We keep losing bedroom orders to shops that sell a barn door chest, so I want one of our own: drawers in one half, shelves in the other, and a single door that rolls on an exposed track and covers one half at a time. Painted off-white, black ironwork. It ships assembled. Keep it within 1,300 mm wide, 1,850 high and 620 deep with everything that sticks out, and under 110 kg so two people can carry it.

I'd like at least six drawers in more than one height, each taking 12 kg and pulling out 250 mm or more, and at least three adjustable shelves at 40 kg each. The top should take 60 kg. A full drawer should need no more than 30 N and the door no more than 20 N. The door mustn't scrape the drawer pulls, and it has to stay on when a child lifts it, tugs it outwards with 100 N or shoves it to the end at 0.6 m/s. Bedrooms run from 35 to 65 % humidity, with floors up to 8 mm out. Children will climb it: work to ASTM F2057, with a 27.2 kg child on an open drawer, full or empty. If you tie it to the wall, the studs are at 406 mm centres.

We'll make 1,500 a year and need an ex-works cost of about €380. We're a wooden furniture factory. Nobody on the line hand-fits joints, and the tooling money only covers a few palm-sized pieces.

# The design

## What the brief adds up to

Three loads shape the chest. The shelves, top and drawers carry weight in the ordinary way. The door is light but gets lifted, tugged and slammed. The hardest case is tipping: a 27.2 kg child is 267 N at the front of an open drawer.

I rate the parts a little above the brief: 45 kg a shelf, 68 kg on the top and 15 kg a drawer.

## One door, two equal halves

One door must park over the half it isn't hiding, so the halves are equal. The case is 1,140 wide. Between a 76 mm post and the 38 mm centre stile, each half opens 475 mm. A 540 mm door covers that by 18 mm at the stile and 47 mm at the post. It rolls 542 mm.

The drawer side takes three openings of 223 mm, three of 157 and one of 131, with 25 mm rails between. The other half takes four shelves, each movable one 32 mm hole up or down.

## The main choices

| Choice | Taken | Alternative, and why it loses |
|---|---|---|
| Door position | Under the track | In front of it: the track no longer blocks lifting, which leaves only the lower guides |
| Door panel | 3 mm skins on a 12 mm pine frame, 18 mm in all | Solid pine: about 7 kg against 4.5, and its width moves about 6 mm over the humidity range |
| Case ends | Posts with thin panels | 18 mm slabs: a leveller insert's 14 mm head leaves 2 mm of wood a side |
| Drawer running | Ball slides | Wooden runners: 15 kg moving × 9.81 × 0.3 friction = 44 N, over the 30 N limit |
| Drawer travel | 300 mm | 400 mm: the child's moment rises to 109 Nm, and the chest, with its drawers further out, resists with only about 92 on carpet |
| Weight against tipping | Steel bar low at the rear | Case deepened to the 620 mm limit: about 27 Nm against the bar's 40, with more wood in every panel |

## Keeping the door on its track

The drawer pulls stand 22 mm out. A 42 mm batten carries the track far enough forward that the door's back is 36 mm from the case, leaving 14 mm. The hanger bolts reach further back, but their nuts pass about 5 mm above the stems of the top drawer's pull.

Each wheel has a 5 mm groove, 4 mm deep, on a 4 mm bar. At the bottom, two brackets hook up behind a guide rail. Their nylon shoes meet the batten after 1.5 mm of lift, so the wheels can't leave the bar.

A 100 N tug is worst at the door's foot, where the guide rail takes nearly all of it. With 100 N on one shoe midway between screws 550 mm apart, the 25 × 4 bar bows about 12 mm, at 100 × 550/4/66.7 = 206 MPa, and springs back. A 3 mm bar would yield.

The 6 kg door at 0.6 m/s carries 1.1 J. If the rubber buffer gives 3.1 mm, the force is 2 × 1.1/0.0031 = 0.7 kN. In the 3 mm end stop, bending and direct push together make about 160 MPa beside the bend and 215 MPa across the screw hole, under the steel's 235. A leaf spring hidden in the batten holds the door at each end.

## Seven open drawers and a child

The chest tips about the front of the front feet's pads, so I set those feet well forward: the edge is 8 mm behind the case face. A drawer open 300 mm puts the child 308 mm in front of it: 267 × 0.308 = 82 Nm.

With every drawer out and empty, I estimate that the chest resists with 144 Nm on a level floor, and about 111 Nm with its rear raised 11 mm, as on carpet. The 9.6 kg bar gives 94 N × 0.428 m = 40 Nm of that. Without it the carpet case falls to about 71 Nm and fails.

Full drawers are worse. Seven at 12 kg put 824 N at 95 mm in front of the edge, or 78 Nm, which leaves 66 Nm against the child's 82. Two wall straps, 812 mm apart to suit the studs, have to hold it then.

## Wood that moves, joints meant to need no fitting

The top is solid pine. Between its front and rear screws, 392 mm apart, it moves 392 × 0.22 % × 2.5 = 2.2 mm each way. The front screws are fixed; the rear ones stand in 9 mm holes with 2.5 mm of room.

Ball slides need 12.7 to 13.5 mm a side. Rebates in each drawer's back stop the sides at a box width of 449 mm, which leaves 13 mm a side without trimming.

The partition is a 6 mm panel between two 18 mm stiles. Against solid 18 mm plywood that saves about 3 kg.

## Pieces, materials and processes

| Pieces | Material | Process, and what it asks |
|---|---|---|
| Posts, face boards, rails, stiles, battens, centre foot | Pine | Planed or moulded, cut, bored in jigs; grain lengthwise |
| Top, drawer fronts | Edge-glued pine | Sawn, drilled or routed |
| Drawer sides and backs | Pine, 12 mm | Routed dovetails; round-ended sockets |
| Side panels, floor, shelves, back, partition panel, lining, drawer bottoms, door skins | Plywood | Panel saw or router; rounded inside corners |
| Track, guide rail, ballast | S235 flat bar | Cut, drilled, powder coated |
| Hanger straps, brackets, stops | S235 | Bent; holes near bends drilled afterwards |
| Bails, door pull | S235 rod | Bent and drilled |
| Pull roses | Zinc | Die-cast; drafted stems |
| Wheels | Acetal | Moulded round the bearing |
| Wheel spacers | 11SMnPb30 steel | Turned from bar |
| Door catches | 301 spring steel | Lasered, bent twice |
| Top drawer liner | Felt | Cut on a knife plotter |

Only the wheel and the two roses need dedicated moulds or dies. The volume, 3,000 wheels and 24,000 roses a year, justifies the moulds.

## Bought parts and order of assembly

Slides, bearings, levellers, inserts, shelf pins, dowels, buffers, nylon shoes, wall straps and screws are bought.

1. Glue up the two ends, the front frame and the partition.
2. Build the core on the lower rails, with floor, centre foot and ballast, and close the ends on it.
3. Screw on the top, slide channels, back and wall straps; fit the shelves and drawers.
4. Fit the battens, track and guide rail.
5. Roll the finished door on at the right end of the track. Only then fit the brackets and end stops, which would block it.

## Check against the brief

- **Size:** met. 1,168 wide, 1,676 high and 557 deep, from the door pull to the wall-strap screws.
- **Mass under 110 kg:** met by estimate. About 142 litres of wood at 0.54 kg/l plus 21 kg of metal is 98 kg. That overshoots my nominal 84.5 kg, mostly through the ballast. The interlock and stronger slides come on top, so the first chest must be weighed.
- **Drawers:** met. Seven in three heights, 300 mm travel, on slides rated at 45 kg a pair.
- **Four adjustable shelves at 40 kg:** met by calculation, with 0.9 mm of sag at 45 kg and about 60 MPa in the steel pins, which yield above 200; load test to come.
- **Top at 60 kg:** met by calculation: the 22 mm top alone, with 68 kg at mid-span, sees 667 × 988/4/42,000 = 4 MPa, against 18 for C18 pine; load test to come.
- **Hand forces:** to be tested. I estimate 10 N to free the door from its catch; the drawer's force depends on the slides and the interlock.
- **Door clear of the pulls:** met by 14 mm, or 5 mm at the hanger nuts, with the bails hanging down.
- **Lifting:** met by calculation: 1.5 mm of lift in a 4 mm groove.
- **Tugging at 100 N:** to be tested; the guide rail holds by calculation, with little margin. If it stays bent, it needs more screws.
- **Shove at 0.6 m/s:** to be tested; the stop's margin is small. If the buffer gives under 2.9 mm, the stop yields and must be thicker.
- **Floors 8 mm out:** met, with 10 mm of leveller travel.
- **Humidity:** met by calculation. The tallest drawer front grows about 1.2 mm in 4 mm of total gap, and the top 2.2 mm in 2.5, if built near 50 % humidity.
- **Tipping, drawers empty:** balance to be tested; slides missed by calculation. By estimate the chest stands. A 27.2 kg child would overload slides rated at 25 kg a pair, and with a full drawer they carry 27.2 + 15 = 42 kg, so I took dearer single-extension ones, 45 mm high and rated at 45 kg a pair, which stop at 300 mm of travel. That rating is for a load spread along the drawer. A child at the front of a full one makes 27.2 × 0.32 + 15 × 0.11 = 10.4 kgm, against the rating's 45 × 0.11 = 5, so stronger slides are needed, and before release they must be tested with the child's weight at the drawer's front.
- **Tipping, drawers full:** missed. Standing free, the chest tips, so the wall straps must be fixed. I left out a drawer interlock to save cost, and this needs settling before sale. It must go in, letting out one drawer at a time: with that one full, the other six empty and the chest on carpet, at least 111 − 78/7 = 100 Nm is left against the child's 82, though the interlock's drag counts towards the 30 N. Still to be worked out are a lock that fits the 38 mm behind the drawers, how much it drags, and how it keeps working when a drawer is taken out.
- **Rest of ASTM F2057:** not worked out. Its horizontal pull test and warning label must be settled before release.
- **€380:** not costed; it needs a priced parts list. Pine, thin plywood, the hollow door, stock flat bar and bought slides serve it; the interlock and stronger slides add cost.
- **Tooling:** met. The wheel and roses are palm-sized. A steel-rule die for the 423 × 386 mm felt wouldn't be, so the liner is cut on a knife plotter, which needs no die but takes longer a piece.
- **No hand fitting:** not shown. The slides allow bay and box 26 − 25.4 = 0.6 mm of error on the tight side; a trial batch must hold it.

Still open: nothing stops the door from being rolled into an open drawer. It needs a lock that an open drawer sets, or the factory's agreement to do without one.

The model doesn't have the drawer interlock or the stronger slides yet.

design.py (build123d, millimetres) builds the pieces and their assembly, and ends with product, the parts list, where each made piece names the folder of its shop programs. Its other words: bodies: what moves as one, the first standing still; joins: how the copies of a body hold; joints: a tree, each at 0 in the pose drawn; stops: copies that meet at the end of a range; couples: gears, screws, belts and cables; order: each copy with the way it comes from, and how far; show: about six seconds of the product at work; bends: pressed aside as the other moves; carries: the load of its use; yearly: how many are made in a year; spec: the ratings, loads, sizes and flows of such a product. Part 1 of 2:

FILE: design.py
"""Barn door chest: seven drawers on the left, four shelves on the right, one door on a flat track."""

from itertools import accumulate
from math import asin, cos, degrees, radians, sin, tan

from build123d import *


# Case; its front face is y = 0
TOP_W, TOP_D, TOP_T, HEIGHT = 1168, 521, 22, 1676
CASE_W, CASE_D = 1140, 464
POST, FRAME_T, STILE_W = 76, 19, 38
BASE_Z, SILL_Z = 100, 136
RAIL_H = 25
FOOT_GROOVE_Z, FOOT_GROOVE = 50, 3
FOOT, FOOT_Y = 50, 320
PLANK_LINES, PLANK_GROOVE = (-121, -23, 23, 121), 1
EASE = 1.5  # broken edges
RAIL_D, STRETCHER_W, STRETCHER_T, SHELF_D = 50, 50, 24, 425
SIDE_T, TONGUE_T, TONGUE_L = 9, 4, 10
FLOOR_T, PARTITION_T, INFILL_T, LINING_T, SHELF_T, BACK_T, BACK_LAP = 9, 18, 6, 3, 15, 3, 20
FIT, PLAY, NOTCH_R = 0.2, 1.5, 5  # glued joints, loose panels, routed corners
GLIDE_D, GLIDE_PAD, GLIDE_AF, GLIDE_T, STUD_L, STUD_PITCH = 40, 3, 13, 7, 25, 1.25  # M8 levellers, wound right in
FRONT_GLIDE_Y = 28  # the front pads are the tipping edge, so they stand as far forward as the posts allow
INSERT_PILOT, INSERT_HEAD, INSERT_L, BARB = 10, 14, 15, 0.1  # their inserts
BALLAST_L, BALLAST_T, BALLAST_SCREWS = 980, 25, (-390, -130, 130, 390)  # steel bar against tipping
TETHER_L, TETHER_W, TETHER_T, TETHER_END, TETHER_XS = 150, 25, 1.5, 12, (-406, 406)  # wall straps, for studs at 406 centres
DOWEL_D, DOWEL_L, DOWEL_IN_FACE = 8, 30, 12
PILOT, CLEAR, WOOD_HEAD, TIP_ROOM = 2.8, 4.5, 8, 1  # for 4 mm screws
BACK_PILOT, BACK_CLEAR, BACK_HEAD = 2, 3.2, 6  # for 3 mm screws
BALLAST_PILOT, BALLAST_CLEAR, BALLAST_HEAD, BALLAST_SCREW = 3.5, 5.5, 10, 45  # for 5 mm screws
FLOAT_HOLE, TOP_WASHER_T = 9, 2  # the top swells and shrinks 2.2 each way over its rear screws
LONG_SCREW, CASE_SCREW, BACK_SCREW, PAN_SCREW, RUNNER_SCREW = 60, 40, 20, 16, 10  # lengths

CASE_H = HEIGHT - TOP_T
INNER_X = CASE_W / 2 - POST
POST_X = INNER_X + POST / 2
BAY_W = INNER_X - STILE_W / 2
BAY_X = -(INNER_X + STILE_W / 2) / 2
PANEL_W = CASE_D - 2 * POST
REAR_Y, BACK_Y = CASE_D - POST, CASE_D - BACK_T
FRONT_POST_D = POST - FRAME_T
FLOOR_Z = SILL_Z - FLOOR_T
PARTITION_X = (PARTITION_T - STILE_W) / 2
PARTITION_H = CASE_H - STRETCHER_T - SILL_Z
STRETCHER_YS = (FRAME_T + STRETCHER_W / 2, BACK_Y - STRETCHER_W / 2)
STRETCHER_ZS = (FLOOR_Z - STRETCHER_T / 2, CASE_H - STRETCHER_T / 2)
FOOT_RAIL_YS, FOOT_TOP = (FRAME_T + STRETCHER_W, BACK_Y - STRETCHER_W), FLOOR_Z - STRETCHER_T

# Drawers, from the bottom up
OPENING = {"Deep": 223, "Middle": 157, "Top": 131}
STACK = ["Deep"] * 3 + ["Middle"] * 3 + ["Top"]
GAP = 2
FRONT_LINES, FRONT_GROOVE = {"Deep": (84, 179), "Middle": (75,), "Top": (45,)}, 0.5  # plank lines
BOX_L, BOX_T, BOX_UNDER, BOX_OVER = 400, 12, 8, 33
BOTTOM_T, BOTTOM_Z, BOTTOM_TAIL, GROOVE_DEPTH, FELT_T = 4, 10, 4, 5, 1
TAIL_W, TAIL_L, TAIL_T, TAIL_ANGLE, TAIL_PITCH, RELIEF_D = 12, 8, 8, 14, 24, 4  # dovetails
SIDE_SEAT = 2  # depth of the rebates in a drawer's back, which stop the sides and set the box's width
SLIDE_L, SLIDE_H, SLIDE_T, SLIDE_WEB, STROKE = 400, 45, 13, 1.2, 300  # side-mounted ball slide, which takes 12.7 to 13.5 a side; its 45 kg a pair covers a child on a full drawer if the load is spread, and is still to be tested with the child at the front
SLIDE_Y, SLIDE_Z, CASE_HOLES, BOX_HOLES = FRAME_T + 1, 45, (13, 37, 389), (37, 69, 325)

*DRAWER_ZS, ABOVE = accumulate((OPENING[size] + RAIL_H for size in STACK), initial=SILL_Z)
HEADER_Z = ABOVE - RAIL_H
RAIL_ZS = [z - RAIL_H / 2 for z in DRAWER_ZS[1:]]
SLIDE_ZS = [z + BOX_UNDER + SLIDE_Z for z in DRAWER_ZS]
BOX_W = BAY_W - 2 * SLIDE_T
BOX_X = (BOX_W - BOX_T) / 2
BOX_H = {size: h - BOX_UNDER - BOX_OVER for size, h in OPENING.items()}
BOX_BACK_Z = BOTTOM_Z + BOTTOM_T
FLARE = radians(TAIL_ANGLE)
TAIL_NECK = TAIL_W - 2 * TAIL_L * tan(FLARE)
REAR_SHOULDER, REAR_TAIL_L = BOX_L - BOX_T + SIDE_SEAT, TAIL_L - SIDE_SEAT
REAR_NECK = TAIL_W - 2 * REAR_TAIL_L * tan(FLARE)
RELIEF_Y, RELIEF_Z = -RELIEF_D / 2 * sin(FLARE), (REAR_NECK - FIT + RELIEF_D * cos(FLARE)) / 2  # from the middle of a tail's root

# Dowel, screw and pin places
RAIL_DOWELS = (FRAME_T / 2, 38)
HEADER_DOWELS = (HEADER_Z + 20, CASE_H - 20)
SILL_DOWELS = (BASE_Z + 9, SILL_Z - 9)
STILE_DOWELS, STRETCHER_DOWELS, FACE_DOWELS = (-10, 10), (-13, 13), (280, 790, 1350)
FOOT_DOWELS = [(x, y) for x in STRETCHER_DOWELS for y in STRETCHER_DOWELS]
TOP_SCREWS = (-440, -150, 150, 440)
BACK_SCREW_X, BACK_SCREW_XS, BACK_SCREW_ZS = INNER_X + BACK_LAP / 2, (-340, -170, 170, 340), range(170, 1600, 235)
BACK_SCREWS = [(x, z) for x in (-BACK_SCREW_X, PARTITION_X, BACK_SCREW_X) for z in BACK_SCREW_ZS] + [(x, z) for x in BACK_SCREW_XS for z in STRETCHER_ZS]
PIN_D, PIN_L, PIN_PITCH, PIN_YS = 5, 24, 32, (42, 430)  # shelf holes of the 32 mm system
PIN_ZS = [(13 + 8 * k) * PIN_PITCH for k in range(4)]
PIN_HOLE_ZS = [z + k * PIN_PITCH for z in PIN_ZS for k in (-1, 0, 1)]

# Door and running gear
DOOR_W, DOOR_T, DOOR_X, DOOR_LIFT = 540, 18, 271, 2
SKIN_T, DOOR_STILE, DOOR_RAIL, DOOR_RAILS = 3, 75, 40, 5
BAR_L, BAR_H, BAR_T = 1136, 25, 4
TRACK_OFF, GUIDE_OFF = 42, 21  # depth of the battens
END_SCREW_X, STOP_SCREW_X = 550, 527
BAR_PILOT, BAR_CLEAR, BOLT_CLEAR = 4, 6.6, 8.5
TRACK_SCREW, HEADER_SCREW, GUIDE_SCREW, MIDDLE_SCREW = 80, 60, 60, 25  # lengths; the last stops short of the stile's dowels
TRACK_REBATE, GUIDE_REBATE, REBATE_X, REBATE_R = (14, 6), (8, 7), 520, 6  # room for wheel flanges and hooks, wide and deep
HANGER_X, STRAP_W, STRAP_T, HOOK_GAP = 220, 30, 3, 20
STRAP_UP, STRAP_DOWN, STRAP_BOLTS = 32, 112, (-64, -95)  # from the axle
HOOK_DOWN, WASHER_T = 23, 1.6
WHEEL_D, TREAD_D, WHEEL_W, WHEEL_RIM_D = 48, 40, 12, 34
WHEEL_GROOVE, WHEEL_HUB_D, WHEEL_WEB, WHEEL_LIP_D, DRAFT = 5, 27, 2.5, 20, 0.3
WEB_R, GROOVE_R = 0.8, 0.4
BEARING_D, BEARING_W, AXLE_D, RACE_D, RACE_R = 22, 7, 8, 12.5, 0.3  # ball bearing 608
SPACER_D, SPACER_BORE, NOSE_D, NOSE_L = 15, 8.2, 11.5, 1.5
SHEET_T, CORNER_R = 2, 3
STOP_L, STOP_LUG, STOP_T = 25, 17, 3
BUMPER_L, BUMPER_W, BUMPER_T, BUMPER_STEM, BUMPER_BARB, BARB_L = 24, 12, 8, 5, 6.4, 2.5
CATCH_W, CATCH_T, CATCH_R, CATCH_Y, CATCH_SCREWS = 14, 0.8, 3.2, -29, (8, 28)  # leaf springs that park the door
CATCH_ROOT, CATCH_ARM, CATCH_NOSE, CATCH_RAMP, CATCH_BITE, CATCH_PRESS = 42, 52, 9, 35, 2.5, 0.3
CATCH_FREE = 2  # degrees that the arm is bent further up than it sits
POCKET_W, POCKET_DEPTH, NOSE_DEPTH = 16, 11, 17  # in the track batten, under a catch's root and under its nose
BRACKET_H, BRACKET_SCREWS = 58, (15, 46)
BRACKET_GAP, BRACKET_HOOK, SHOE_H, SHOE_WALL, SHOE_GRIP = 0.5, 15, 10, 1.5, 0.08

DOOR_H, CORE_T = HEADER_Z - BASE_Z, DOOR_T - 2 * SKIN_T
TRACK_Z = HEADER_Z + DOOR_LIFT + BAR_H / 2
GUIDE_Z = SILL_Z - BAR_H / 2
BAR_SCREWS = (-END_SCREW_X, 0, END_SCREW_X)
TRACK_SCREWS = (*BAR_SCREWS, -STOP_SCREW_X, STOP_SCREW_X)
WHEEL_Y = -TRACK_OFF - BAR_T / 2
AXLE_Z = TRACK_Z + BAR_H / 2 + TREAD_D / 2
DOOR_Y = WHEEL_Y - HOOK_GAP / 2
STOP_X = DOOR_X + HANGER_X + STRAP_W / 2
HOOK_Y = -GUIDE_OFF + GUIDE_REBATE[0] / 2 - DOOR_Y
BUMPER_Y = DOOR_Y - STRAP_T / 2 + TRACK_OFF + BAR_T  # centred on the strap
SPACER_L = (HOOK_GAP - BEARING_W) / 2

# Centre lines of the bent strips, as (y, z) corners
STRAP_FRONT, STRAP_REAR, STRAP_TOP = -STRAP_T / 2, HOOK_GAP + STRAP_T / 2, STRAP_UP - STRAP_T / 2
STRAP_LINE = [(STRAP_FRONT, -STRAP_DOWN), (STRAP_FRONT, STRAP_TOP), (STRAP_REAR, STRAP_TOP), (STRAP_REAR, -HOOK_DOWN)]
BRACKET_LOW, LUG = -BRACKET_GAP - SHEET_T / 2, STOP_SCREW_X - STOP_X - BUMPER_T
BRACKET_LINE = [(-SHEET_T / 2, BRACKET_H), (-SHEET_T / 2, BRACKET_LOW), (HOOK_Y, BRACKET_LOW), (HOOK_Y, BRACKET_HOOK)]
STOP_LINE = [(-STOP_T / 2, LUG - STOP_L), (-STOP_T / 2, LUG - STOP_T / 2), (-STOP_LUG, LUG - STOP_T / 2)]
HUMP_Y, HUMP_Z, RAMP = CATCH_ROOT + CATCH_ARM, POCKET_DEPTH + TREAD_D / 2 - HOOK_DOWN + CATCH_BITE, radians(CATCH_RAMP)
CATCH_LINE = [(0, CATCH_T / 2), (CATCH_ROOT, CATCH_T / 2), (HUMP_Y, HUMP_Z), (HUMP_Y + CATCH_NOSE, HUMP_Z - CATCH_NOSE * tan(RAMP))]
CATCH_X = STOP_X - STRAP_W - HUMP_Y - (CATCH_BITE + CATCH_T / 2 / cos(RAMP) - CATCH_PRESS) / tan(RAMP)  # its ramp presses on the parked hook
POCKETS = [(CATCH_X, POCKET_DEPTH), (CATCH_X + CATCH_ROOT + CATCH_ARM * 2 / 3, NOSE_DEPTH)]  # where each starts, and its depth
POCKET_END = CATCH_X + HUMP_Y + CATCH_NOSE

# Pulls
ROD_D, ROD_BEND = 8, 10
ROSE_D, ROSE_RIM, ROSE_DOME, RIM_DRAFT = 28, 2, 5, 0.05
ROSE_PITCH, STEM_D, PIVOT_OUT = 152, 10, 16
BAIL_W, BAIL_DROP, BAIL_TIP = 133, 21, 5
PULL_X, PULL_Z, PULL_PITCH, PULL_OUT = -207, 1030, 128, 29  # the door pull stands 30 beyond the top's front edge
COLLAR_D, COLLAR_H = 14, 10
PULL_SEAT, PIVOT_D, PIVOT_L, PIVOT_HOLE, PIVOT_SEAT = 4, 3, 18, 3.2, 2.97
M4, M4_DEPTH, M4_CORE, M4_CORE_DEPTH = 4, 9.5, 3.3, 11.5
WASHER_SEAT, FRONT_SINK, DOOR_SINK, PULL_WASHER_T = 13, 3, 5, 1  # counterbores and washers for the pull screws

BAIL_BACK = degrees(asin((PIVOT_OUT - ROD_D / 2) / BAIL_DROP))  # where the bail meets the drawer front

SIDES = (-1, 1)
FEET = [(side * POST_X, y) for side in SIDES for y in (FRONT_GLIDE_Y, REAR_Y + POST / 2)] + [(0, FOOT_Y)]
X, Y, Z = Vector(1, 0, 0), Vector(0, 1, 0), Vector(0, 0, 1)
ON_Z = (Align.CENTER, Align.CENTER, Align.MIN)
ON_Y = (Align.CENTER, Align.MIN, Align.CENTER)
ON_YZ = (Align.CENTER, Align.MIN, Align.MIN)


def facing(way, points):
    """Places at the points, each with its z axis turned the given way."""
    return [Plane(point, z_dir=way).location for point in points]


def drill(way, points, d, depth, sink=None):
    """Holes in the face that looks the given way."""
    with Locations(*facing(way, points)):
        if sink:
            CounterSinkHole(d / 2, sink / 2, depth, 90)
        else:
            Hole(d / 2, depth)


def pilot_holes(way, points, screw, through, d=PILOT):
    """For screws of the given length that first pass through so much."""
    drill(way, points, d, int(screw - through) + TIP_ROOM)


def dowel_holes(way, points, in_end=False):
    drill(way, points, DOWEL_D, 1 + (DOWEL_L - DOWEL_IN_FACE if in_end else DOWEL_IN_FACE))


def leveller_hole(y):
    """Its countersink seats the insert's head"""
    drill(-Z, [(0, y, GLIDE_T)], INSERT_PILOT, STUD_L + TIP_ROOM, INSERT_HEAD)


def bar_pilots(side, front_y):
    """For the screws at the ends of the track and the guide rail, in a face board or the post behind it."""
    for xs, z, screw, off in (((END_SCREW_X, STOP_SCREW_X), TRACK_Z, TRACK_SCREW, TRACK_OFF), ((END_SCREW_X,), GUIDE_Z, GUIDE_SCREW, GUIDE_OFF)):
        pilot_holes(-Y, [(side * (x - POST_X), 0, z) for x in xs], screw, BAR_T + off + front_y, BAR_PILOT)


def vee_grooves(places, depth, length):
    """90 degree grooves along the x axis of each place."""
    with Locations(*places):
        Box(length, depth * 2**0.5, depth * 2**0.5, rotation=(45, 0, 0), mode=Mode.SUBTRACT)


def foot_groove(depth, ways):
    centre = Vector(0, depth / 2, FOOT_GROOVE_Z)
    places = [Plane(centre + way * (POST if way.X else depth) / 2, way.cross(Z), way).location for way in ways]
    vee_grooves(places, FOOT_GROOVE, 2 * POST)


def tail_zs(size):
    """Heights of the dovetails between a drawer's side and its back."""
    count = (BOX_H[size] - BOX_BACK_Z) // TAIL_PITCH
    return [(BOX_H[size] + BOX_BACK_Z) / 2 + (k - (count - 1) / 2) * TAIL_PITCH for k in range(count)]


# Case. Posts and face boards are measured from the floor and from their own front face; side is -1 on the left, 1 on the right.

def make_leg_blank(depth):
    with BuildPart() as blank:
        with BuildSketch(Plane.XY.offset(GLIDE_T)):
            RectangleRounded(POST, depth, EASE, align=(Align.CENTER, Align.MIN))
        extrude(amount=CASE_H - GLIDE_T)
    return blank.part


def slide_ys(rear):
    """The slide screws that go into a front or a rear upright."""
    return [SLIDE_Y + y for y in CASE_HOLES if (SLIDE_Y + y > REAR_Y) == rear]


def make_post(side, rear):
    front_y, depth = (REAR_Y, POST) if rear else (FRAME_T, FRONT_POST_D)
    inward, inner = -side * X, -side * POST / 2
    with BuildPart() as post:
        add(make_leg_blank(depth))
        foot_groove(depth, (X, -X, Y, -Y) if rear else (X, -X, Y))
        with BuildSketch(Plane.XZ.offset(0 if rear else -depth)):  # groove for the side panel
            with Locations((side * (POST / 2 - SIDE_T + TONGUE_T / 2), BASE_Z + CASE_H / 2)):
                SlotCenterToCenter(CASE_H, TONGUE_T + FIT, rotation=90)
        extrude(amount=TONGUE_L + 1, both=True, mode=Mode.SUBTRACT)
        if rear:
            with BuildSketch(Plane.XZ.offset(-depth)):  # rebate for the back
                with Locations((inner, BASE_Z + CASE_H / 2)):
                    RectangleRounded(2 * BACK_LAP, CASE_H + 2 * NOTCH_R, NOTCH_R)
            extrude(amount=BACK_T, mode=Mode.SUBTRACT)
            pilot_holes(Y, [(side * (BACK_SCREW_X - POST_X), depth - BACK_T, z) for z in BACK_SCREW_ZS], BACK_SCREW, BACK_T, BACK_PILOT)
        else:
            dowel_holes(-Y, [(0, 0, z) for z in FACE_DOWELS], in_end=True)
            bar_pilots(side, front_y)
        dowel_holes(inward, [(inner, STRETCHER_YS[rear] + y - front_y, z) for y in STRETCHER_DOWELS for z in STRETCHER_ZS])
        if side > 0:
            with BuildSketch(Plane.YZ.offset(inner)):  # rebate for the bay's lining
                with Locations((0 if rear else depth, SILL_Z + CASE_H / 2)):
                    SlotCenterToCenter(CASE_H, 2 * TONGUE_L, rotation=90)
            extrude(amount=LINING_T, mode=Mode.SUBTRACT)
            drill(inward, [(inner, PIN_YS[rear] - front_y, z) for z in PIN_HOLE_ZS], PIN_D, PIN_L / 2 + TIP_ROOM)
        else:
            pilot_holes(inward, [(inner, y - front_y, z) for y in slide_ys(rear) for z in SLIDE_ZS], PAN_SCREW, SLIDE_WEB)
            if not rear:
                dowel_holes(inward, [(inner, RAIL_DOWELS[1] - front_y, z) for z in RAIL_ZS])
        leveller_hole(FEET[rear][1] - front_y)
    return post.part


def make_face_board(side):
    with BuildPart() as board:
        add(make_leg_blank(FRAME_T))
        foot_groove(FRAME_T, (X, -X, -Y))
        heights = [*HEADER_DOWELS, *SILL_DOWELS, *(RAIL_ZS if side < 0 else [])]
        dowel_holes(-side * X, [(-side * POST / 2, FRAME_T / 2, z) for z in heights])
        dowel_holes(Y, [(0, FRAME_T, z) for z in FACE_DOWELS])
        bar_pilots(side, 0)
    return board.part


def make_side_panel():
    """Its show face looks to -y."""
    with BuildPart() as panel:
        Box(PANEL_W, SIDE_T, CASE_H - BASE_Z, align=ON_YZ)
        with Locations((0, SIDE_T - TONGUE_T, 0)):
            Box(PANEL_W + 2 * TONGUE_L, TONGUE_T, CASE_H - BASE_Z, align=ON_YZ)
        vee_grooves([Plane((x, 0, 0), Z, Y).location for x in PLANK_LINES], PLANK_GROOVE, 2 * CASE_H)
    return panel.part


def make_frame_rail(low, high, dowel_zs, stile_way):
    """Header or bottom rail, from its lower front edge."""
    with BuildPart() as rail:
        Box(2 * INNER_X, FRAME_T, high - low, align=ON_YZ)
        fillet(rail.edges().filter_by(Axis.X), EASE)
        for side in SIDES:
            dowel_holes(side * X, [(side * INNER_X, FRAME_T / 2, z - low) for z in dowel_zs], in_end=True)
        dowel_holes(stile_way, [(x, FRAME_T / 2, high - low if stile_way.Z > 0 else 0) for x in STILE_DOWELS])
    return rail.part


def make_header():
    with BuildPart() as header:
        add(make_frame_rail(HEADER_Z, CASE_H, HEADER_DOWELS, -Z))
        pilot_holes(-Y, [(0, 0, TRACK_Z - HEADER_Z)], HEADER_SCREW, BAR_T + TRACK_OFF, BAR_PILOT)
    return header.part


def make_bottom_rail():
    return make_frame_rail(BASE_Z, SILL_Z, SILL_DOWELS, Z)


def make_stile():
    with BuildPart() as stile:
        Box(STILE_W, FRAME_T, HEADER_Z - SILL_Z, align=ON_YZ)
        fillet(stile.edges().filter_by(Axis.Z), EASE)
        for way, z in ((-Z, 0), (Z, HEADER_Z - SILL_Z)):
            dowel_holes(way, [(x, FRAME_T / 2, z) for x in STILE_DOWELS], in_end=True)
        dowel_holes(-X, [(-STILE_W / 2, FRAME_T / 2, z - SILL_Z) for z in RAIL_ZS])
        dowel_holes(Y, [(PARTITION_X, FRAME_T, z - SILL_Z) for z in FACE_DOWELS])
    return stile.part


def make_drawer_rail():
    with BuildPart() as rail:
        Box(BAY_W, RAIL_D, RAIL_H, align=ON_Y)
        fillet(rail.edges().filter_by(Axis.X), EASE)
        for side in SIDES:
            dowel_holes(side * X, [(side * BAY_W / 2, y, 0) for y in RAIL_DOWELS], in_end=True)
    return rail.part

def make_stretcher(upper, rear):
    """Ties the posts together under the floor or the top"""
    outward = Z if upper else -Z
    with BuildPart() as stretcher:
        Box(2 * INNER_X, STRETCHER_W, STRETCHER_T)
        for side in SIDES:
            dowel_holes(side * X, [(side * INNER_X, y, 0) for y in STRETCHER_DOWELS], in_end=True)
        drill(outward, [X * PARTITION_X + outward * STRETCHER_T / 2], CLEAR, STRETCHER_T, WOOD_HEAD)
        under = [(x, 0, -STRETCHER_T / 2) for x in (TOP_SCREWS if upper else BALLAST_SCREWS)]
        if upper and rear:
            drill(-Z, under, FLOAT_HOLE, STRETCHER_T)
        elif upper:
            drill(-Z, under, CLEAR, STRETCHER_T, WOOD_HEAD)
        elif rear:
            pilot_holes(-Z, under, BALLAST_SCREW, BALLAST_T, BALLAST_PILOT)
        if not upper:
            inward = -Y if rear else Y
            dowel_holes(inward, [X * x + inward * STRETCHER_W / 2 for x in STRETCHER_DOWELS])
        if rear:
            pilot_holes(Y, [(x, STRETCHER_W / 2, 0) for x in BACK_SCREW_XS], BACK_SCREW, BACK_T, BACK_PILOT)
        if upper and rear:
            pilot_holes(Y, [(x, STRETCHER_W / 2, 0) for x in TETHER_XS], CASE_SCREW, BACK_T + TETHER_T + TOP_WASHER_T)
    return stretcher.part


def make_foot_rail():
    """Joins the lower stretchers under the partition and carries the centre foot"""
    front, rear = FOOT_RAIL_YS
    with BuildPart() as rail:
        with Locations((0, front, 0)):
            Box(FOOT, rear - front, STRETCHER_T, align=ON_YZ)
        for way, y in ((-Y, front), (Y, rear)):
            dowel_holes(way, [(x, y, STRETCHER_T / 2) for x in STRETCHER_DOWELS], in_end=True)
        dowel_holes(-Z, [(x, FOOT_Y + y, 0) for x, y in FOOT_DOWELS])
        drill(-Z, [(0, FOOT_Y, 0)], CLEAR, STRETCHER_T)
    return rail.part


def make_top():
    """From the middle of its lower rear edge."""
    with BuildPart() as top:
        Box(TOP_W, TOP_D, TOP_T, align=(Align.CENTER, Align.MAX, Align.MIN))
        chamfer(top.edges().filter_by(Plane.XY), EASE)
        pilot_holes(-Z, [(x, y - CASE_D, 0) for x in TOP_SCREWS for y in STRETCHER_YS], CASE_SCREW, STRETCHER_T)
    return top.part


def make_floor():
    """It reaches between the posts to the side panels"""
    near, far = INNER_X - PLAY, CASE_W / 2 - SIDE_T - PLAY
    with BuildPart() as floor:
        with BuildSketch() as plan:
            with Locations((0, FRAME_T)):
                Rectangle(2 * near, BACK_Y - FRAME_T, align=(Align.CENTER, Align.MIN))
            with Locations((0, CASE_D / 2)):
                Rectangle(2 * far, PANEL_W - 2 * PLAY)
            fillet([v for v in plan.vertices() if abs(abs(v.X) - near) < FIT and POST < v.Y < REAR_Y], NOTCH_R)
        extrude(amount=FLOOR_T)
        drill(Z, [(PARTITION_X, y, FLOOR_T) for y in STRETCHER_YS], CLEAR, FLOOR_T)
        drill(Z, [(0, FOOT_Y, FLOOR_T)], CLEAR, FLOOR_T, WOOD_HEAD)
    return floor.part


def make_shelf():
    """Plywood, since it spans both ways between its four pins"""
    left = PARTITION_X + PARTITION_T / 2
    with BuildPart() as shelf:
        with BuildSketch():
            with Locations((left + PLAY, BACK_Y - PLAY)):
                RectangleRounded(INNER_X - left - 2 * PLAY, SHELF_D, CORNER_R, align=(Align.MIN, Align.MAX))
        extrude(amount=SHELF_T)
    return shelf.part


def make_partition_stile(rear):
    front_y, depth = (REAR_Y, BACK_Y - REAR_Y) if rear else (FRAME_T, FRONT_POST_D)
    left, right, screw_y = -PARTITION_T / 2, PARTITION_T / 2, STRETCHER_YS[rear] - front_y
    with BuildPart() as stile:
        Box(PARTITION_T, depth, PARTITION_H, align=ON_YZ)
        with Locations((right, 0 if rear else depth, 0)):
            Box(2 * INFILL_T, 2 * TONGUE_L, PARTITION_H, align=ON_Z, mode=Mode.SUBTRACT)
        pilot_holes(-X, [(left, y - front_y, z - SILL_Z) for y in slide_ys(rear) for z in SLIDE_ZS], PAN_SCREW, SLIDE_WEB)
        drill(X, [(right, PIN_YS[rear] - front_y, z - SILL_Z) for z in PIN_HOLE_ZS], PIN_D, PIN_L / 2 + TIP_ROOM)
        pilot_holes(-Z, [(0, screw_y, 0)], LONG_SCREW, STRETCHER_T + FLOOR_T)
        pilot_holes(Z, [(0, screw_y, PARTITION_H)], LONG_SCREW, STRETCHER_T)
        if rear:
            pilot_holes(Y, [(0, depth, z - SILL_Z) for z in BACK_SCREW_ZS], BACK_SCREW, BACK_T, BACK_PILOT)
        else:
            dowel_holes(-X, [(left, RAIL_DOWELS[1] - front_y, z - SILL_Z) for z in RAIL_ZS])
            dowel_holes(-Y, [(0, 0, z - SILL_Z) for z in FACE_DOWELS], in_end=True)
    return stile.part


def make_infill(thickness):
    with BuildPart() as panel:
        Box(thickness, PANEL_W + 2 * (TONGUE_L - FIT), PARTITION_H, align=ON_Z)
    return panel.part


def make_partition_panel():
    return make_infill(INFILL_T)


def make_bay_lining():
    """Closes the hollow between the right posts, beside the shelves"""
    return make_infill(LINING_T)


def make_back():
    with BuildPart() as back:
        Box(2 * (INNER_X + BACK_LAP - FIT), BACK_T, CASE_H - BASE_Z, align=ON_YZ)
        drill(Y, [(x, BACK_T, z - BASE_Z) for x, z in BACK_SCREWS], BACK_CLEAR, BACK_T, BACK_HEAD)
        drill(Y, [(x, BACK_T, STRETCHER_ZS[1] - BASE_Z) for x in TETHER_XS], CLEAR, BACK_T)
    return back.part


def make_centre_foot():
    with BuildPart() as foot:
        with BuildSketch(Plane.XY.offset(GLIDE_T)):
            RectangleRounded(FOOT, FOOT, EASE)
        extrude(amount=FOOT_TOP - GLIDE_T)
        dowel_holes(Z, [(x, y, FOOT_TOP) for x, y in FOOT_DOWELS], in_end=True)
        pilot_holes(Z, [(0, 0, FOOT_TOP)], LONG_SCREW, FLOOR_T + STRETCHER_T)
        leveller_hole(0)
    return foot.part


def make_ballast():
    """Low at the back, it keeps the empty chest upright with every drawer out and a 27.2 kg child on one (ASTM F2057)"""
    with BuildPart() as ballast:
        Box(BALLAST_L, STRETCHER_W, BALLAST_T, align=ON_Z)
        drill(-Z, [(x, 0, 0) for x in BALLAST_SCREWS], BALLAST_CLEAR, BALLAST_T, BALLAST_HEAD)
    return ballast.part


def make_batten(depth, edge, rebate, right, screws):
    """Stands a steel bar off the case; its upper (1) or lower (-1) front edge is rebated as far right as given. The end screws pass freely and draw it tight."""
    with BuildPart() as batten:
        Box(BAR_L, depth, BAR_H, align=ON_Y)
        with BuildSketch(Plane.XY.offset(edge * BAR_H / 2)):
            with Locations((right, 0)):
                RectangleRounded(REBATE_X + right, 2 * rebate[0], REBATE_R, align=(Align.MAX, Align.CENTER))
        extrude(amount=-edge * rebate[1], mode=Mode.SUBTRACT)
        drill(-Y, [(x, 0, 0) for x in screws if x], BAR_CLEAR, depth)
        drill(-Y, [(0, 0, 0)], BAR_PILOT, depth)
    return batten.part


def make_track_batten():
    """Its rebate runs out at the right end, where the door is rolled on"""
    y = TRACK_OFF + CATCH_Y
    with BuildPart() as batten:
        add(make_batten(TRACK_OFF, 1, TRACK_REBATE, BAR_L / 2 + 2 * REBATE_R, TRACK_SCREWS))
        for start, depth in POCKETS:
            with BuildSketch(Plane.XY.offset(BAR_H / 2)):
                with Locations(*[(side * (start + POCKET_END) / 2, y) for side in SIDES]):
                    SlotCenterToCenter(POCKET_END - start, POCKET_W)
            extrude(amount=-depth, mode=Mode.SUBTRACT)
        pilot_holes(Z, [(side * (CATCH_X + x), y, BAR_H / 2 - POCKET_DEPTH) for side in SIDES for x in CATCH_SCREWS], RUNNER_SCREW, CATCH_T)
    return batten.part


def make_guide_batten():
    return make_batten(GUIDE_OFF, -1, GUIDE_REBATE, REBATE_X, BAR_SCREWS)


# Drawers

def make_drawer_front(size):
    """From the lower front edge of its opening."""
    with BuildPart() as front:
        with Locations((0, 0, GAP)):
            Box(BAY_W - 2 * GAP, FRAME_T, OPENING[size] - 2 * GAP, align=ON_YZ)
        chamfer(front.faces().sort_by(Axis.Y)[0].edges(), EASE)
        vee_grooves([Pos(0, 0, z) for z in FRONT_LINES[size]], FRONT_GROOVE, BAY_W)
        with BuildSketch(Plane((0, FRAME_T - TAIL_L, 0), -X, Y)):  # French dovetail slots, open below
            with Locations(*[(side * BOX_X, (BOX_UNDER + BOX_H[size]) / 2) for side in SIDES]):
                SlotCenterToCenter(BOX_UNDER + BOX_H[size], TAIL_W, rotation=90)
        extrude(amount=TAIL_L, taper=TAIL_ANGLE, mode=Mode.SUBTRACT)
        with Locations((0, FRAME_T - GROOVE_DEPTH, BOX_UNDER + BOTTOM_Z)):
            Box(2 * BOX_X, GROOVE_DEPTH, BOTTOM_T + FIT, align=ON_YZ, mode=Mode.SUBTRACT)
        with Locations(*facing(Y, [(side * ROSE_PITCH / 2, FRAME_T, OPENING[size] / 2) for side in SIDES])):
            CounterBoreHole(CLEAR / 2, WASHER_SEAT / 2, FRONT_SINK, FRAME_T)
    return front.part


def make_drawer_side(size, side):
    """From the lower end of its front shoulder"""
    shoulder, height = REAR_SHOULDER, BOX_H[size]
    with BuildPart() as board:
        with BuildSketch():
            Rectangle(BOX_T, shoulder, align=(Align.CENTER, Align.MIN))
            Trapezoid(TAIL_W - FIT, TAIL_L, 90 - TAIL_ANGLE, align=(Align.CENTER, Align.MAX))
        extrude(amount=height)
        outer = Plane.YZ.offset(side * BOX_T / 2)
        with BuildSketch(outer):  # English dovetails for the back
            with Locations(*[(shoulder + REAR_TAIL_L / 2, z) for z in tail_zs(size)]):
                Trapezoid(TAIL_W - FIT, REAR_TAIL_L, 90 - TAIL_ANGLE, rotation=90)
        extrude(amount=-side * TAIL_T)
        with BuildSketch(outer):  # reliefs at their roots, for the corners of the sockets
            with Locations(*[Pos(shoulder + RELIEF_Y, z + way * RELIEF_Z) * Rot(0, 0, way * TAIL_ANGLE) * Pos(TAIL_L / 2) for z in tail_zs(size) for way in SIDES]):
                SlotCenterToCenter(TAIL_L, RELIEF_D)
        extrude(amount=-side * (TAIL_T + FIT), mode=Mode.SUBTRACT)
        with Locations((-side * BOX_T / 2, -TAIL_L, BOTTOM_Z)):
            Box(2 * GROOVE_DEPTH, BOX_L, BOTTOM_T + FIT, align=ON_YZ, mode=Mode.SUBTRACT)
        pilot_holes(side * X, [(side * BOX_T / 2, SLIDE_Y - FRAME_T + y, SLIDE_Z) for y in BOX_HOLES], RUNNER_SCREW, SLIDE_WEB)
    return board.part


def make_drawer_back(size):
    with BuildPart() as back:
        with Locations((0, 0, BOX_BACK_Z)):
            Box(BOX_W, BOX_T, BOX_H[size] - BOX_BACK_Z, align=ON_YZ)
        with BuildSketch(Plane.XZ.offset(-TAIL_L)):
            with Locations(*[(side * BOX_W / 2, z) for side in SIDES for z in tail_zs(size)]):
                SlotCenterToCenter(2 * TAIL_T, TAIL_W)
        extrude(amount=TAIL_L, taper=TAIL_ANGLE, mode=Mode.SUBTRACT)
        with Locations(*[(side * BOX_X, 0, 0) for side in SIDES]):  # the sides are driven home against the walls of these rebates
            Box(BOX_T, SIDE_SEAT, BOX_H[size], align=ON_YZ, mode=Mode.SUBTRACT)
        pilot_holes(-Z, [(0, BOX_T / 2, BOX_BACK_Z)], BACK_SCREW, BOTTOM_T, BACK_PILOT)
    return back.part


def make_drawer_bottom():
    with BuildPart() as bottom:
        Box(BOX_W - 2 * (BOX_T - GROOVE_DEPTH + FIT), GROOVE_DEPTH + BOX_L + BOTTOM_TAIL, BOTTOM_T, align=ON_YZ)
        drill(-Z, [(0, GROOVE_DEPTH + BOX_L - BOX_T / 2, 0)], BACK_CLEAR, BOTTOM_T, BACK_HEAD)
    return bottom.part


def make_liner():
    with BuildPart() as liner:
        with BuildSketch():
            RectangleRounded(BOX_W - 2 * BOX_T - 2, BOX_L - BOX_T - 2, CORNER_R)
        extrude(amount=FELT_T)
    return liner.part


# Door and running gear. The door is a flush panel, two veneered skins glued on a pine frame, so it stays flat.
# Its pieces are measured from the middle of its lower front edge.

def door_holes():
    drill(-Y, [(side * HANGER_X, 0, AXLE_Z + z - BASE_Z) for side in SIDES for z in STRAP_BOLTS], BOLT_CLEAR, DOOR_T)
    pilot_holes(-Y, [(side * HANGER_X, 0, z) for side in SIDES for z in BRACKET_SCREWS], PAN_SCREW, SHEET_T)
    with Locations(*facing(Y, [(PULL_X, DOOR_T, PULL_Z - BASE_Z + side * PULL_PITCH / 2) for side in SIDES])):
        CounterBoreHole(CLEAR / 2, WASHER_SEAT / 2, DOOR_SINK, DOOR_T)


def make_door_skin(rear):
    with BuildPart() as skin:
        with Locations((0, DOOR_T - SKIN_T if rear else 0, 0)):
            Box(DOOR_W, SKIN_T, DOOR_H, align=ON_YZ)
        chamfer(skin.faces().sort_by(Axis.Y)[-1 if rear else 0].edges(), EASE)
        door_holes()
    return skin.part


def make_door():
    return make_door_skin(rear=False)


def make_door_back():
    return make_door_skin(rear=True)


def make_door_stile(side):
    with BuildPart() as stile:
        with Locations((side * (DOOR_W - DOOR_STILE) / 2, SKIN_T, 0)):
            Box(DOOR_STILE, CORE_T, DOOR_H, align=ON_YZ)
        door_holes()
    return stile.part


def make_door_rail():
    with BuildPart() as rail:
        Box(DOOR_W - 2 * DOOR_STILE, CORE_T, DOOR_RAIL, align=ON_YZ)
    return rail.part


def make_bar(screws):
    with BuildPart() as bar:
        Box(BAR_L, BAR_T, BAR_H, align=ON_Y)
        drill(-Y, [(x, 0, 0) for x in screws], BAR_CLEAR, BAR_T)
    return bar.part


def make_track():
    return make_bar(TRACK_SCREWS)


def make_guide_rail():
    return make_bar(BAR_SCREWS)


def make_bent_strip(corners, width, thickness, inside, rounded=True):
    """Strip along a centre line of (y, z) corners, bent to the given inside radius."""
    with BuildPart() as strip:
        with BuildSketch(Plane.YZ):
            with BuildLine():
                FilletPolyline(*corners, radius=inside + thickness / 2)
            trace(line_width=thickness)
        extrude(amount=width / 2, both=True)
        if rounded:
            fillet([e for e in strip.edges() for y, z in (corners[0], corners[-1]) if abs(e.center().Y - y) + abs(e.center().Z - z) < FIT], CORNER_R)
    return strip.part


def make_strap():
    """From the axle, in the plane of the door's face."""
    with BuildPart() as strap:
        add(make_bent_strip(STRAP_LINE, STRAP_W, STRAP_T, STRAP_T, rounded=False))  # the cropped ends are only tumbled
        drill(-Y, [(0, -STRAP_T, z) for z in (0, *STRAP_BOLTS)], BOLT_CLEAR, HOOK_GAP + 2 * STRAP_T)
    return strap.part


def make_bracket():
    """From the door's lower front edge; it hooks up behind the guide rail."""
    with BuildPart() as bracket:
        add(make_bent_strip(BRACKET_LINE, STRAP_W, SHEET_T, SHEET_T))
        drill(-Y, [(0, -SHEET_T, z) for z in BRACKET_SCREWS], CLEAR, SHEET_T)
    return bracket.part


def make_stop():
    """From its screw hole on the track's face; the lug is toward +z."""
    with BuildPart() as stop:
        add(make_bent_strip(STOP_LINE, BAR_H, STOP_T, STOP_T))
        drill(-Y, [(0, -STOP_T, 0)], BAR_CLEAR, STOP_T)
        drill(Z, [(0, BUMPER_Y, LUG)], BUMPER_STEM, STOP_T)
    return stop.part


def make_catch():
    """In a pocket of the track batten. The hanger's hook rides over its hump; the ramp then holds it on the bumper with 2.5 N and lets go at about 10 N"""
    with BuildPart() as catch:
        add(make_bent_strip(CATCH_LINE, CATCH_W, CATCH_T, CATCH_R))
        drill(Z, [(0, y, CATCH_T) for y in CATCH_SCREWS], CLEAR, CATCH_T)
    return catch.part


def make_wheel():
    """Moulded round its bearing, with a lip over each face of the outer race."""
    face, web, flank = WHEEL_W / 2, WHEEL_WEB / 2, WHEEL_GROOVE / 2
    rim, hub, lip, seat = WHEEL_RIM_D / 2, WHEEL_HUB_D / 2, WHEEL_LIP_D / 2, BEARING_D / 2
    half = [(seat, BEARING_W / 2), (lip, BEARING_W / 2), (lip + DRAFT, face), (hub - DRAFT, face), (hub, web), (rim, web), (rim + DRAFT, face),
            (WHEEL_D / 2, face), (WHEEL_D / 2, flank + DRAFT), (TREAD_D / 2, flank)]
    with BuildPart() as wheel:
        with BuildSketch(Plane.XZ) as section:
            Polygon(*half, *[(r, -z) for r, z in reversed(half)], align=None)
            fillet([v for v in section.vertices() if abs(abs(v.Y) - web) < FIT], WEB_R)
            fillet([v for v in section.vertices() if abs(v.X - TREAD_D / 2) < FIT], GROOVE_R)
            fillet([v for v in section.vertices() if abs(v.X - seat) < FIT], RACE_R)
        revolve()
    return wheel.part


def make_spacer():
    """Backs the strap under the bolt's head; its nose bears on the inner race only"""
    with BuildPart() as spacer:
        Cylinder(SPACER_D / 2, SPACER_L - NOSE_L, align=ON_Z)
        Cylinder(NOSE_D / 2, SPACER_L, align=ON_Z)
        Hole(SPACER_BORE / 2)
    return spacer.part

# Pulls

def make_rose_blank(stem_d, height, end_r):
    """A domed disc with a drafted stem."""
    with BuildPart() as rose:
        with BuildSketch(Plane.XZ) as section:
            with BuildLine():
                rim, root = (ROSE_D / 2 - RIM_DRAFT, ROSE_RIM), (stem_d / 2 + DRAFT, ROSE_DOME)
                Polyline(root, (stem_d / 2 - DRAFT, height), (0, height), (0, 0), (ROSE_D / 2, 0), rim)
                RadiusArc(root, rim, ROSE_D)
            make_face()
            fillet(section.vertices().group_by(Axis.Y)[-1].sort_by(Axis.X)[-1], end_r)
            fillet(section.vertices().sort_by_distance(root)[0], 1)
        revolve()
    return rose.part


def make_drawer_rose_blank():
    return make_rose_blank(STEM_D, PIVOT_OUT + STEM_D / 2 + 1, STEM_D / 2 - 1)


def make_drawer_rose():
    with BuildPart() as rose:
        add(make_drawer_rose_blank())
        drill(-Z, [(0, 0, 0)], M4_CORE, M4_CORE_DEPTH)
        drill(-Z, [(0, 0, 0)], M4, M4_DEPTH)
        drill(X, [(STEM_D / 2, 0, PIVOT_OUT)], PIVOT_HOLE, STEM_D)
    return rose.part


def make_door_rose():
    with BuildPart() as rose:
        add(make_rose_blank(COLLAR_D, COLLAR_H, 1))
        Cone(CLEAR / 2 + DRAFT, CLEAR / 2, PULL_SEAT, align=ON_Z, mode=Mode.SUBTRACT)
        with Locations((0, 0, PULL_SEAT)):
            Cone((ROD_D + FIT) / 2, (ROD_D + FIT) / 2 + DRAFT, COLLAR_H - PULL_SEAT, align=ON_Z, mode=Mode.SUBTRACT)
    return rose.part


def make_bow(width, start, reach):
    """Rod bent to a U in the xz plane; its legs run from z = start to z = reach."""
    with BuildPart() as bow:
        with BuildLine(Plane.XZ):
            FilletPolyline((-width / 2, start), (-width / 2, reach), (width / 2, reach), (width / 2, start), radius=ROD_BEND)
        with BuildSketch(Plane.XY.offset(start)):
            with Locations((-width / 2, 0)):
                Circle(ROD_D / 2)
        sweep()
    return bow.part


def make_bail():
    with BuildPart() as bail:
        add(make_bow(BAIL_W, BAIL_TIP, -BAIL_DROP))
        drill(X, [(0, 0, 0)], PIVOT_SEAT, BAIL_W)
    return bail.part


def make_door_pull():
    ends = [(side * PULL_PITCH / 2, 0, PULL_SEAT) for side in SIDES]
    with BuildPart() as pull:
        add(make_bow(PULL_PITCH, PULL_SEAT, PULL_OUT))
        drill(-Z, ends, M4_CORE, M4_CORE_DEPTH)
        drill(-Z, ends, M4, M4_DEPTH)
    return pull.part


# Bought parts

def make_screw(d, length, head_d, head_h, socket=0, pointed=False):
    """A domed head on z = 0, or with a negative height a countersunk one below it."""
    tip = [(d / 20, -length), (d / 2, 1.2 * d - length)] if pointed else [(d / 2, -length)]
    with BuildPart() as screw:
        with BuildSketch(Plane.XZ):
            with BuildLine():
                if head_h < 0:
                    Polyline((0, 0), (0, -length), *tip, (d / 2, (d - head_d) / 2), (head_d / 2, 0), close=True)
                else:
                    crown, brim = (head_d / 4, head_h), (head_d / 2, head_h / 6)
                    Polyline(crown, (0, head_h), (0, -length), *tip, (d / 2, 0), (head_d / 2, 0), brim)
                    RadiusArc(crown, brim, head_d / 2)
            make_face()
        revolve()
        if socket:
            with BuildSketch(Plane.XY.offset(max(head_h, 0))):
                RegularPolygon(socket / 2, 6, major_radius=False)
            extrude(amount=-0.6 * abs(head_h), mode=Mode.SUBTRACT)
    return screw.part


def make_locknut():
    with BuildPart() as nut:
        with BuildSketch():
            RegularPolygon(6.5, 6, major_radius=False)
        extrude(amount=6.8)
        Cylinder(6, 9.2, align=ON_Z)
        Hole(AXLE_D / 2)
    return nut.part


def make_ring(outside, bore, height, corner=0):
    with BuildPart() as ring:
        Cylinder(outside / 2, height, align=ON_Z)
        if corner:
            fillet(ring.edges().filter_by(GeomType.CIRCLE), corner)
        Hole(bore / 2)
    return ring.part


def make_pin(d, length):
    with BuildPart() as pin:
        Cylinder(d / 2, length, align=ON_Z)
    return pin.part


def make_dowel():
    with BuildPart() as dowel:
        Cylinder((DOWEL_D - FIT / 2) / 2, DOWEL_L, align=ON_Z)
        chamfer(dowel.edges().filter_by(GeomType.CIRCLE), 1)
    return dowel.part


def make_bumper():
    """From the face of the stop's lug; its stem snaps through the lug"""
    with BuildPart() as bumper:
        with BuildSketch():
            RectangleRounded(BUMPER_L, BUMPER_W, CORNER_R)
        extrude(amount=BUMPER_T)
        with Locations((0, 0, -STOP_T)):
            Cylinder(BUMPER_STEM / 2, STOP_T, align=ON_Z)
        with Locations((0, 0, -STOP_T - BARB_L)):
            Cone(BUMPER_STEM / 2 - 1, BUMPER_BARB / 2, BARB_L, align=ON_Z)
    return bumper.part


def make_shoe():
    """From the tip of a bracket's hook; it runs between the guide rail and its batten"""
    below = (Align.CENTER, Align.CENTER, Align.MAX)
    with BuildPart() as shoe:
        with BuildSketch(Plane.XY.offset(SHOE_WALL)):
            RectangleRounded(STRAP_W + 2 * SHOE_WALL, SHEET_T + 2 * SHOE_WALL, SHOE_WALL)
        extrude(amount=-SHOE_H)
        Box(STRAP_W, SHEET_T - SHOE_GRIP, SHOE_H, align=below, mode=Mode.SUBTRACT)
    return shoe.part


def make_wall_strap():
    """From its screw in the upper rear stretcher; it hangs down until the owner screws its other eyelet to the wall"""
    with BuildPart() as strap:
        with Locations((0, 0, TETHER_END - TETHER_L)):
            Box(TETHER_W, TETHER_T, TETHER_L, align=ON_YZ)
        drill(-Y, [(0, 0, 0), (0, 0, 2 * TETHER_END - TETHER_L)], CLEAR, TETHER_T)
    return strap.part


def make_shelf_pin():
    """Its collar lies between the wall and the shelf's end, so the shelf keeps it in"""
    with BuildPart() as pin:
        Cylinder(PIN_D / 2, PIN_L)
        Cylinder(PIN_D / 2 + 1.5, PLAY - FIT, align=ON_Z)
    return pin.part


def make_insert():
    with BuildPart() as insert:
        Cylinder((INSERT_PILOT + BARB) / 2, INSERT_L, align=ON_Z)
        Cone(INSERT_HEAD / 2, INSERT_PILOT / 2, (INSERT_HEAD - INSERT_PILOT) / 2, align=ON_Z)
        Hole(4)
    return insert.part


def make_leveller():
    """Turned by its hexagon with a flat 13 mm spanner while the chest stands"""
    with BuildPart() as leveller:
        Cylinder(GLIDE_D / 2, GLIDE_PAD, align=ON_Z)
        with BuildSketch():
            RegularPolygon(GLIDE_AF / 2, 6, major_radius=False)
        extrude(amount=GLIDE_T)
        Cylinder(4, GLIDE_T + STUD_L, align=ON_Z)
    return leveller.part


def make_slide_member(moving):
    """From its front end, on the case's wall at x = 0"""
    with BuildPart() as member:
        with BuildSketch(Plane.XZ):
            if moving:
                Polygon((SLIDE_T, 0), (SLIDE_T, 16), (9, 16), (7, 18), (5, 16), (5, 14.5), (SLIDE_T - SLIDE_WEB, 14.5), (SLIDE_T - SLIDE_WEB, 0), align=None)
            else:
                Polygon((0, 0), (SLIDE_WEB, 0), (SLIDE_WEB, 16.1), (5, 16.1), (7, 18.1), (9, 16.1), (11, 16.1), (11, SLIDE_H / 2), (0, SLIDE_H / 2), align=None)
            mirror(about=Plane.XZ)
        extrude(amount=-(SLIDE_L - 2 if moving else SLIDE_L))
        if not moving:
            with Locations((5, SLIDE_L - 2, 0)):
                Box(10, 2, SLIDE_H, align=ON_Y)
        drill(X, [(SLIDE_T, y, 0) for y in (BOX_HOLES if moving else CASE_HOLES)], CLEAR, SLIDE_T)
    return member.part


def drawers(size=None):
    return [Pos(BAY_X, 0, z) for z, kind in zip(DRAWER_ZS, STACK) if size in (None, kind)]


if __name__ == "__main__":
    boxes = {size: [place * Pos(0, FRAME_T, BOX_UNDER) for place in drawers(size)] for size in (*OPENING, None)}
    fronts = {size: make_drawer_front(size) for size in OPENING}
    sides = {(size, side): Pos(side * BOX_X) * make_drawer_side(size, side) for size in OPENING for side in SIDES}
    backs = {size: Pos(0, BOX_L - BOX_T) * make_drawer_back(size) for size in OPENING}
    pulls = [Pos(BAY_X, 0, z + OPENING[size] / 2) for z, size in zip(DRAWER_ZS, STACK)]
    slides = [Pos(BAY_X + side * BAY_W / 2, SLIDE_Y, z) * Rot(0, 90 + side * 90, 0) for z in SLIDE_ZS for side in SIDES]
    door = Pos(DOOR_X, DOOR_Y, BASE_Z)
    door_pull = Pos(DOOR_X + PULL_X, DOOR_Y, PULL_Z) * Rot(90, 0, 90)
    hangers = [Pos(DOOR_X + side * HANGER_X, DOOR_Y, AXLE_Z) for side in SIDES]
    to_front, to_rear = Rot(90, 0, 0), Rot(-90, 0, 0)
    axles = [place * Pos(0, HOOK_GAP / 2) * to_rear for place in hangers]
    pull_seats = [place * Pos(side * ROSE_PITCH / 2, FRAME_T - FRONT_SINK) * to_rear for place in pulls for side in SIDES]
    pull_seats += [door_pull * Pos(side * PULL_PITCH / 2, 0, DOOR_SINK - DOOR_T) * Rot(180, 0, 0) for side in SIDES]
    door_stops = [Pos(side * STOP_SCREW_X, -TRACK_OFF - BAR_T, TRACK_Z) * Rot(0, -side * 90, 0) for side in SIDES]
    catches = [Pos(side * CATCH_X, CATCH_Y, TRACK_Z + BAR_H / 2 - POCKET_DEPTH) * Rot(0, 0, -side * 90) for side in SIDES]
    strap_bolts = [place * Pos(0, 0, z) for place in hangers for z in STRAP_BOLTS]
    feet = [Pos(x, y) for x, y in FEET]
    tethers = [Pos(x, CASE_D, STRETCHER_ZS[1]) for x in TETHER_XS]

    rail_ends = [(y, z) for z in RAIL_ZS for y in RAIL_DOWELS]
    long_ends = [(FRAME_T / 2, z) for z in (*SILL_DOWELS, *HEADER_DOWELS)]
    long_ends += [(y + dy, z) for z in STRETCHER_ZS for y in STRETCHER_YS for dy in STRETCHER_DOWELS]
    dowels = [
        *facing(X, [(-INNER_X - DOWEL_IN_FACE, y, z) for y, z in long_ends + rail_ends]),
        *facing(-X, [(INNER_X + DOWEL_IN_FACE, y, z) for y, z in long_ends]),
        *facing(-X, [(-STILE_W / 2 + DOWEL_IN_FACE, y, z) for y, z in rail_ends]),
        *facing(Z, [(x, FRAME_T / 2, SILL_Z - DOWEL_IN_FACE) for x in STILE_DOWELS]),
        *facing(-Z, [(x, FRAME_T / 2, HEADER_Z + DOWEL_IN_FACE) for x in STILE_DOWELS]),
        *facing(Y, [(x, FRAME_T - DOWEL_IN_FACE, z) for x in (-POST_X, POST_X, PARTITION_X) for z in FACE_DOWELS]),
        *facing(Y, [(x, FOOT_RAIL_YS[0] - DOWEL_IN_FACE, STRETCHER_ZS[0]) for x in STRETCHER_DOWELS]),
        *facing(-Y, [(x, FOOT_RAIL_YS[1] + DOWEL_IN_FACE, STRETCHER_ZS[0]) for x in STRETCHER_DOWELS]),
        *facing(-Z, [(x, FOOT_Y + y, FOOT_TOP + DOWEL_IN_FACE) for x, y in FOOT_DOWELS]),
    ]
    bay_walls = ((PARTITION_X + PARTITION_T / 2, X), (INNER_X, -X))
    shelf_pins = [place for z in PIN_ZS for x, way in bay_walls for place in facing(way, [(x, y, z) for y in PIN_YS])]
    partition_screws = facing(-Z, [(PARTITION_X, y, FLOOR_Z - STRETCHER_T) for y in STRETCHER_YS]) + facing(Z, [(PARTITION_X, y, CASE_H) for y in STRETCHER_YS])
    top_front, top_rear = [facing(-Z, [(x, y, CASE_H - STRETCHER_T) for x in TOP_SCREWS]) for y in STRETCHER_YS]
    ballast = Pos(0, STRETCHER_YS[1], FLOOR_Z - STRETCHER_T - BALLAST_T)
    back_screws = facing(Y, [(x, CASE_D, z) for x, z in BACK_SCREWS])
    track_screws = facing(-Y, [(x, -TRACK_OFF - BAR_T - (STOP_T if abs(x) == STOP_SCREW_X else 0), TRACK_Z) for x in TRACK_SCREWS if x])
    guide_screws = facing(-Y, [(x, -GUIDE_OFF - BAR_T, GUIDE_Z) for x in BAR_SCREWS])

    panel, rail, shelf, bottom = make_side_panel(), make_drawer_rail(), make_shelf(), make_drawer_bottom()
    stretchers = {(upper, rear): Pos(0, STRETCHER_YS[rear], STRETCHER_ZS[upper]) * make_stretcher(upper, rear) for upper in (False, True) for rear in (False, True)}
    strap, wheel, spacer, bracket, stop = make_strap(), make_wheel(), make_spacer(), make_bracket(), make_stop()
    rose, door_rose, bail = make_drawer_rose(), make_door_rose(), make_bail()
    fixed, moving, leveller, insert = make_slide_member(False), make_slide_member(True), make_leveller(), make_insert()
    dowel, shelf_pin, pivot = make_dowel(), make_shelf_pin(), make_pin(PIVOT_D, PIVOT_L)
    inner_race, outer_race = make_ring(RACE_D, AXLE_D, BEARING_W), make_ring(BEARING_D, RACE_D + FIT, BEARING_W, RACE_R)
    washer, locknut, bumper, catch = make_ring(16, 8.4, WASHER_T), make_locknut(), make_bumper(), make_catch()
    door_rail, shoe, wall_strap = make_door_rail(), make_shoe(), make_wall_strap()
    axle, strap_bolt = make_screw(8, 40, 14, 4.4, 5), make_screw(8, 35, 14, 4.4, 5)
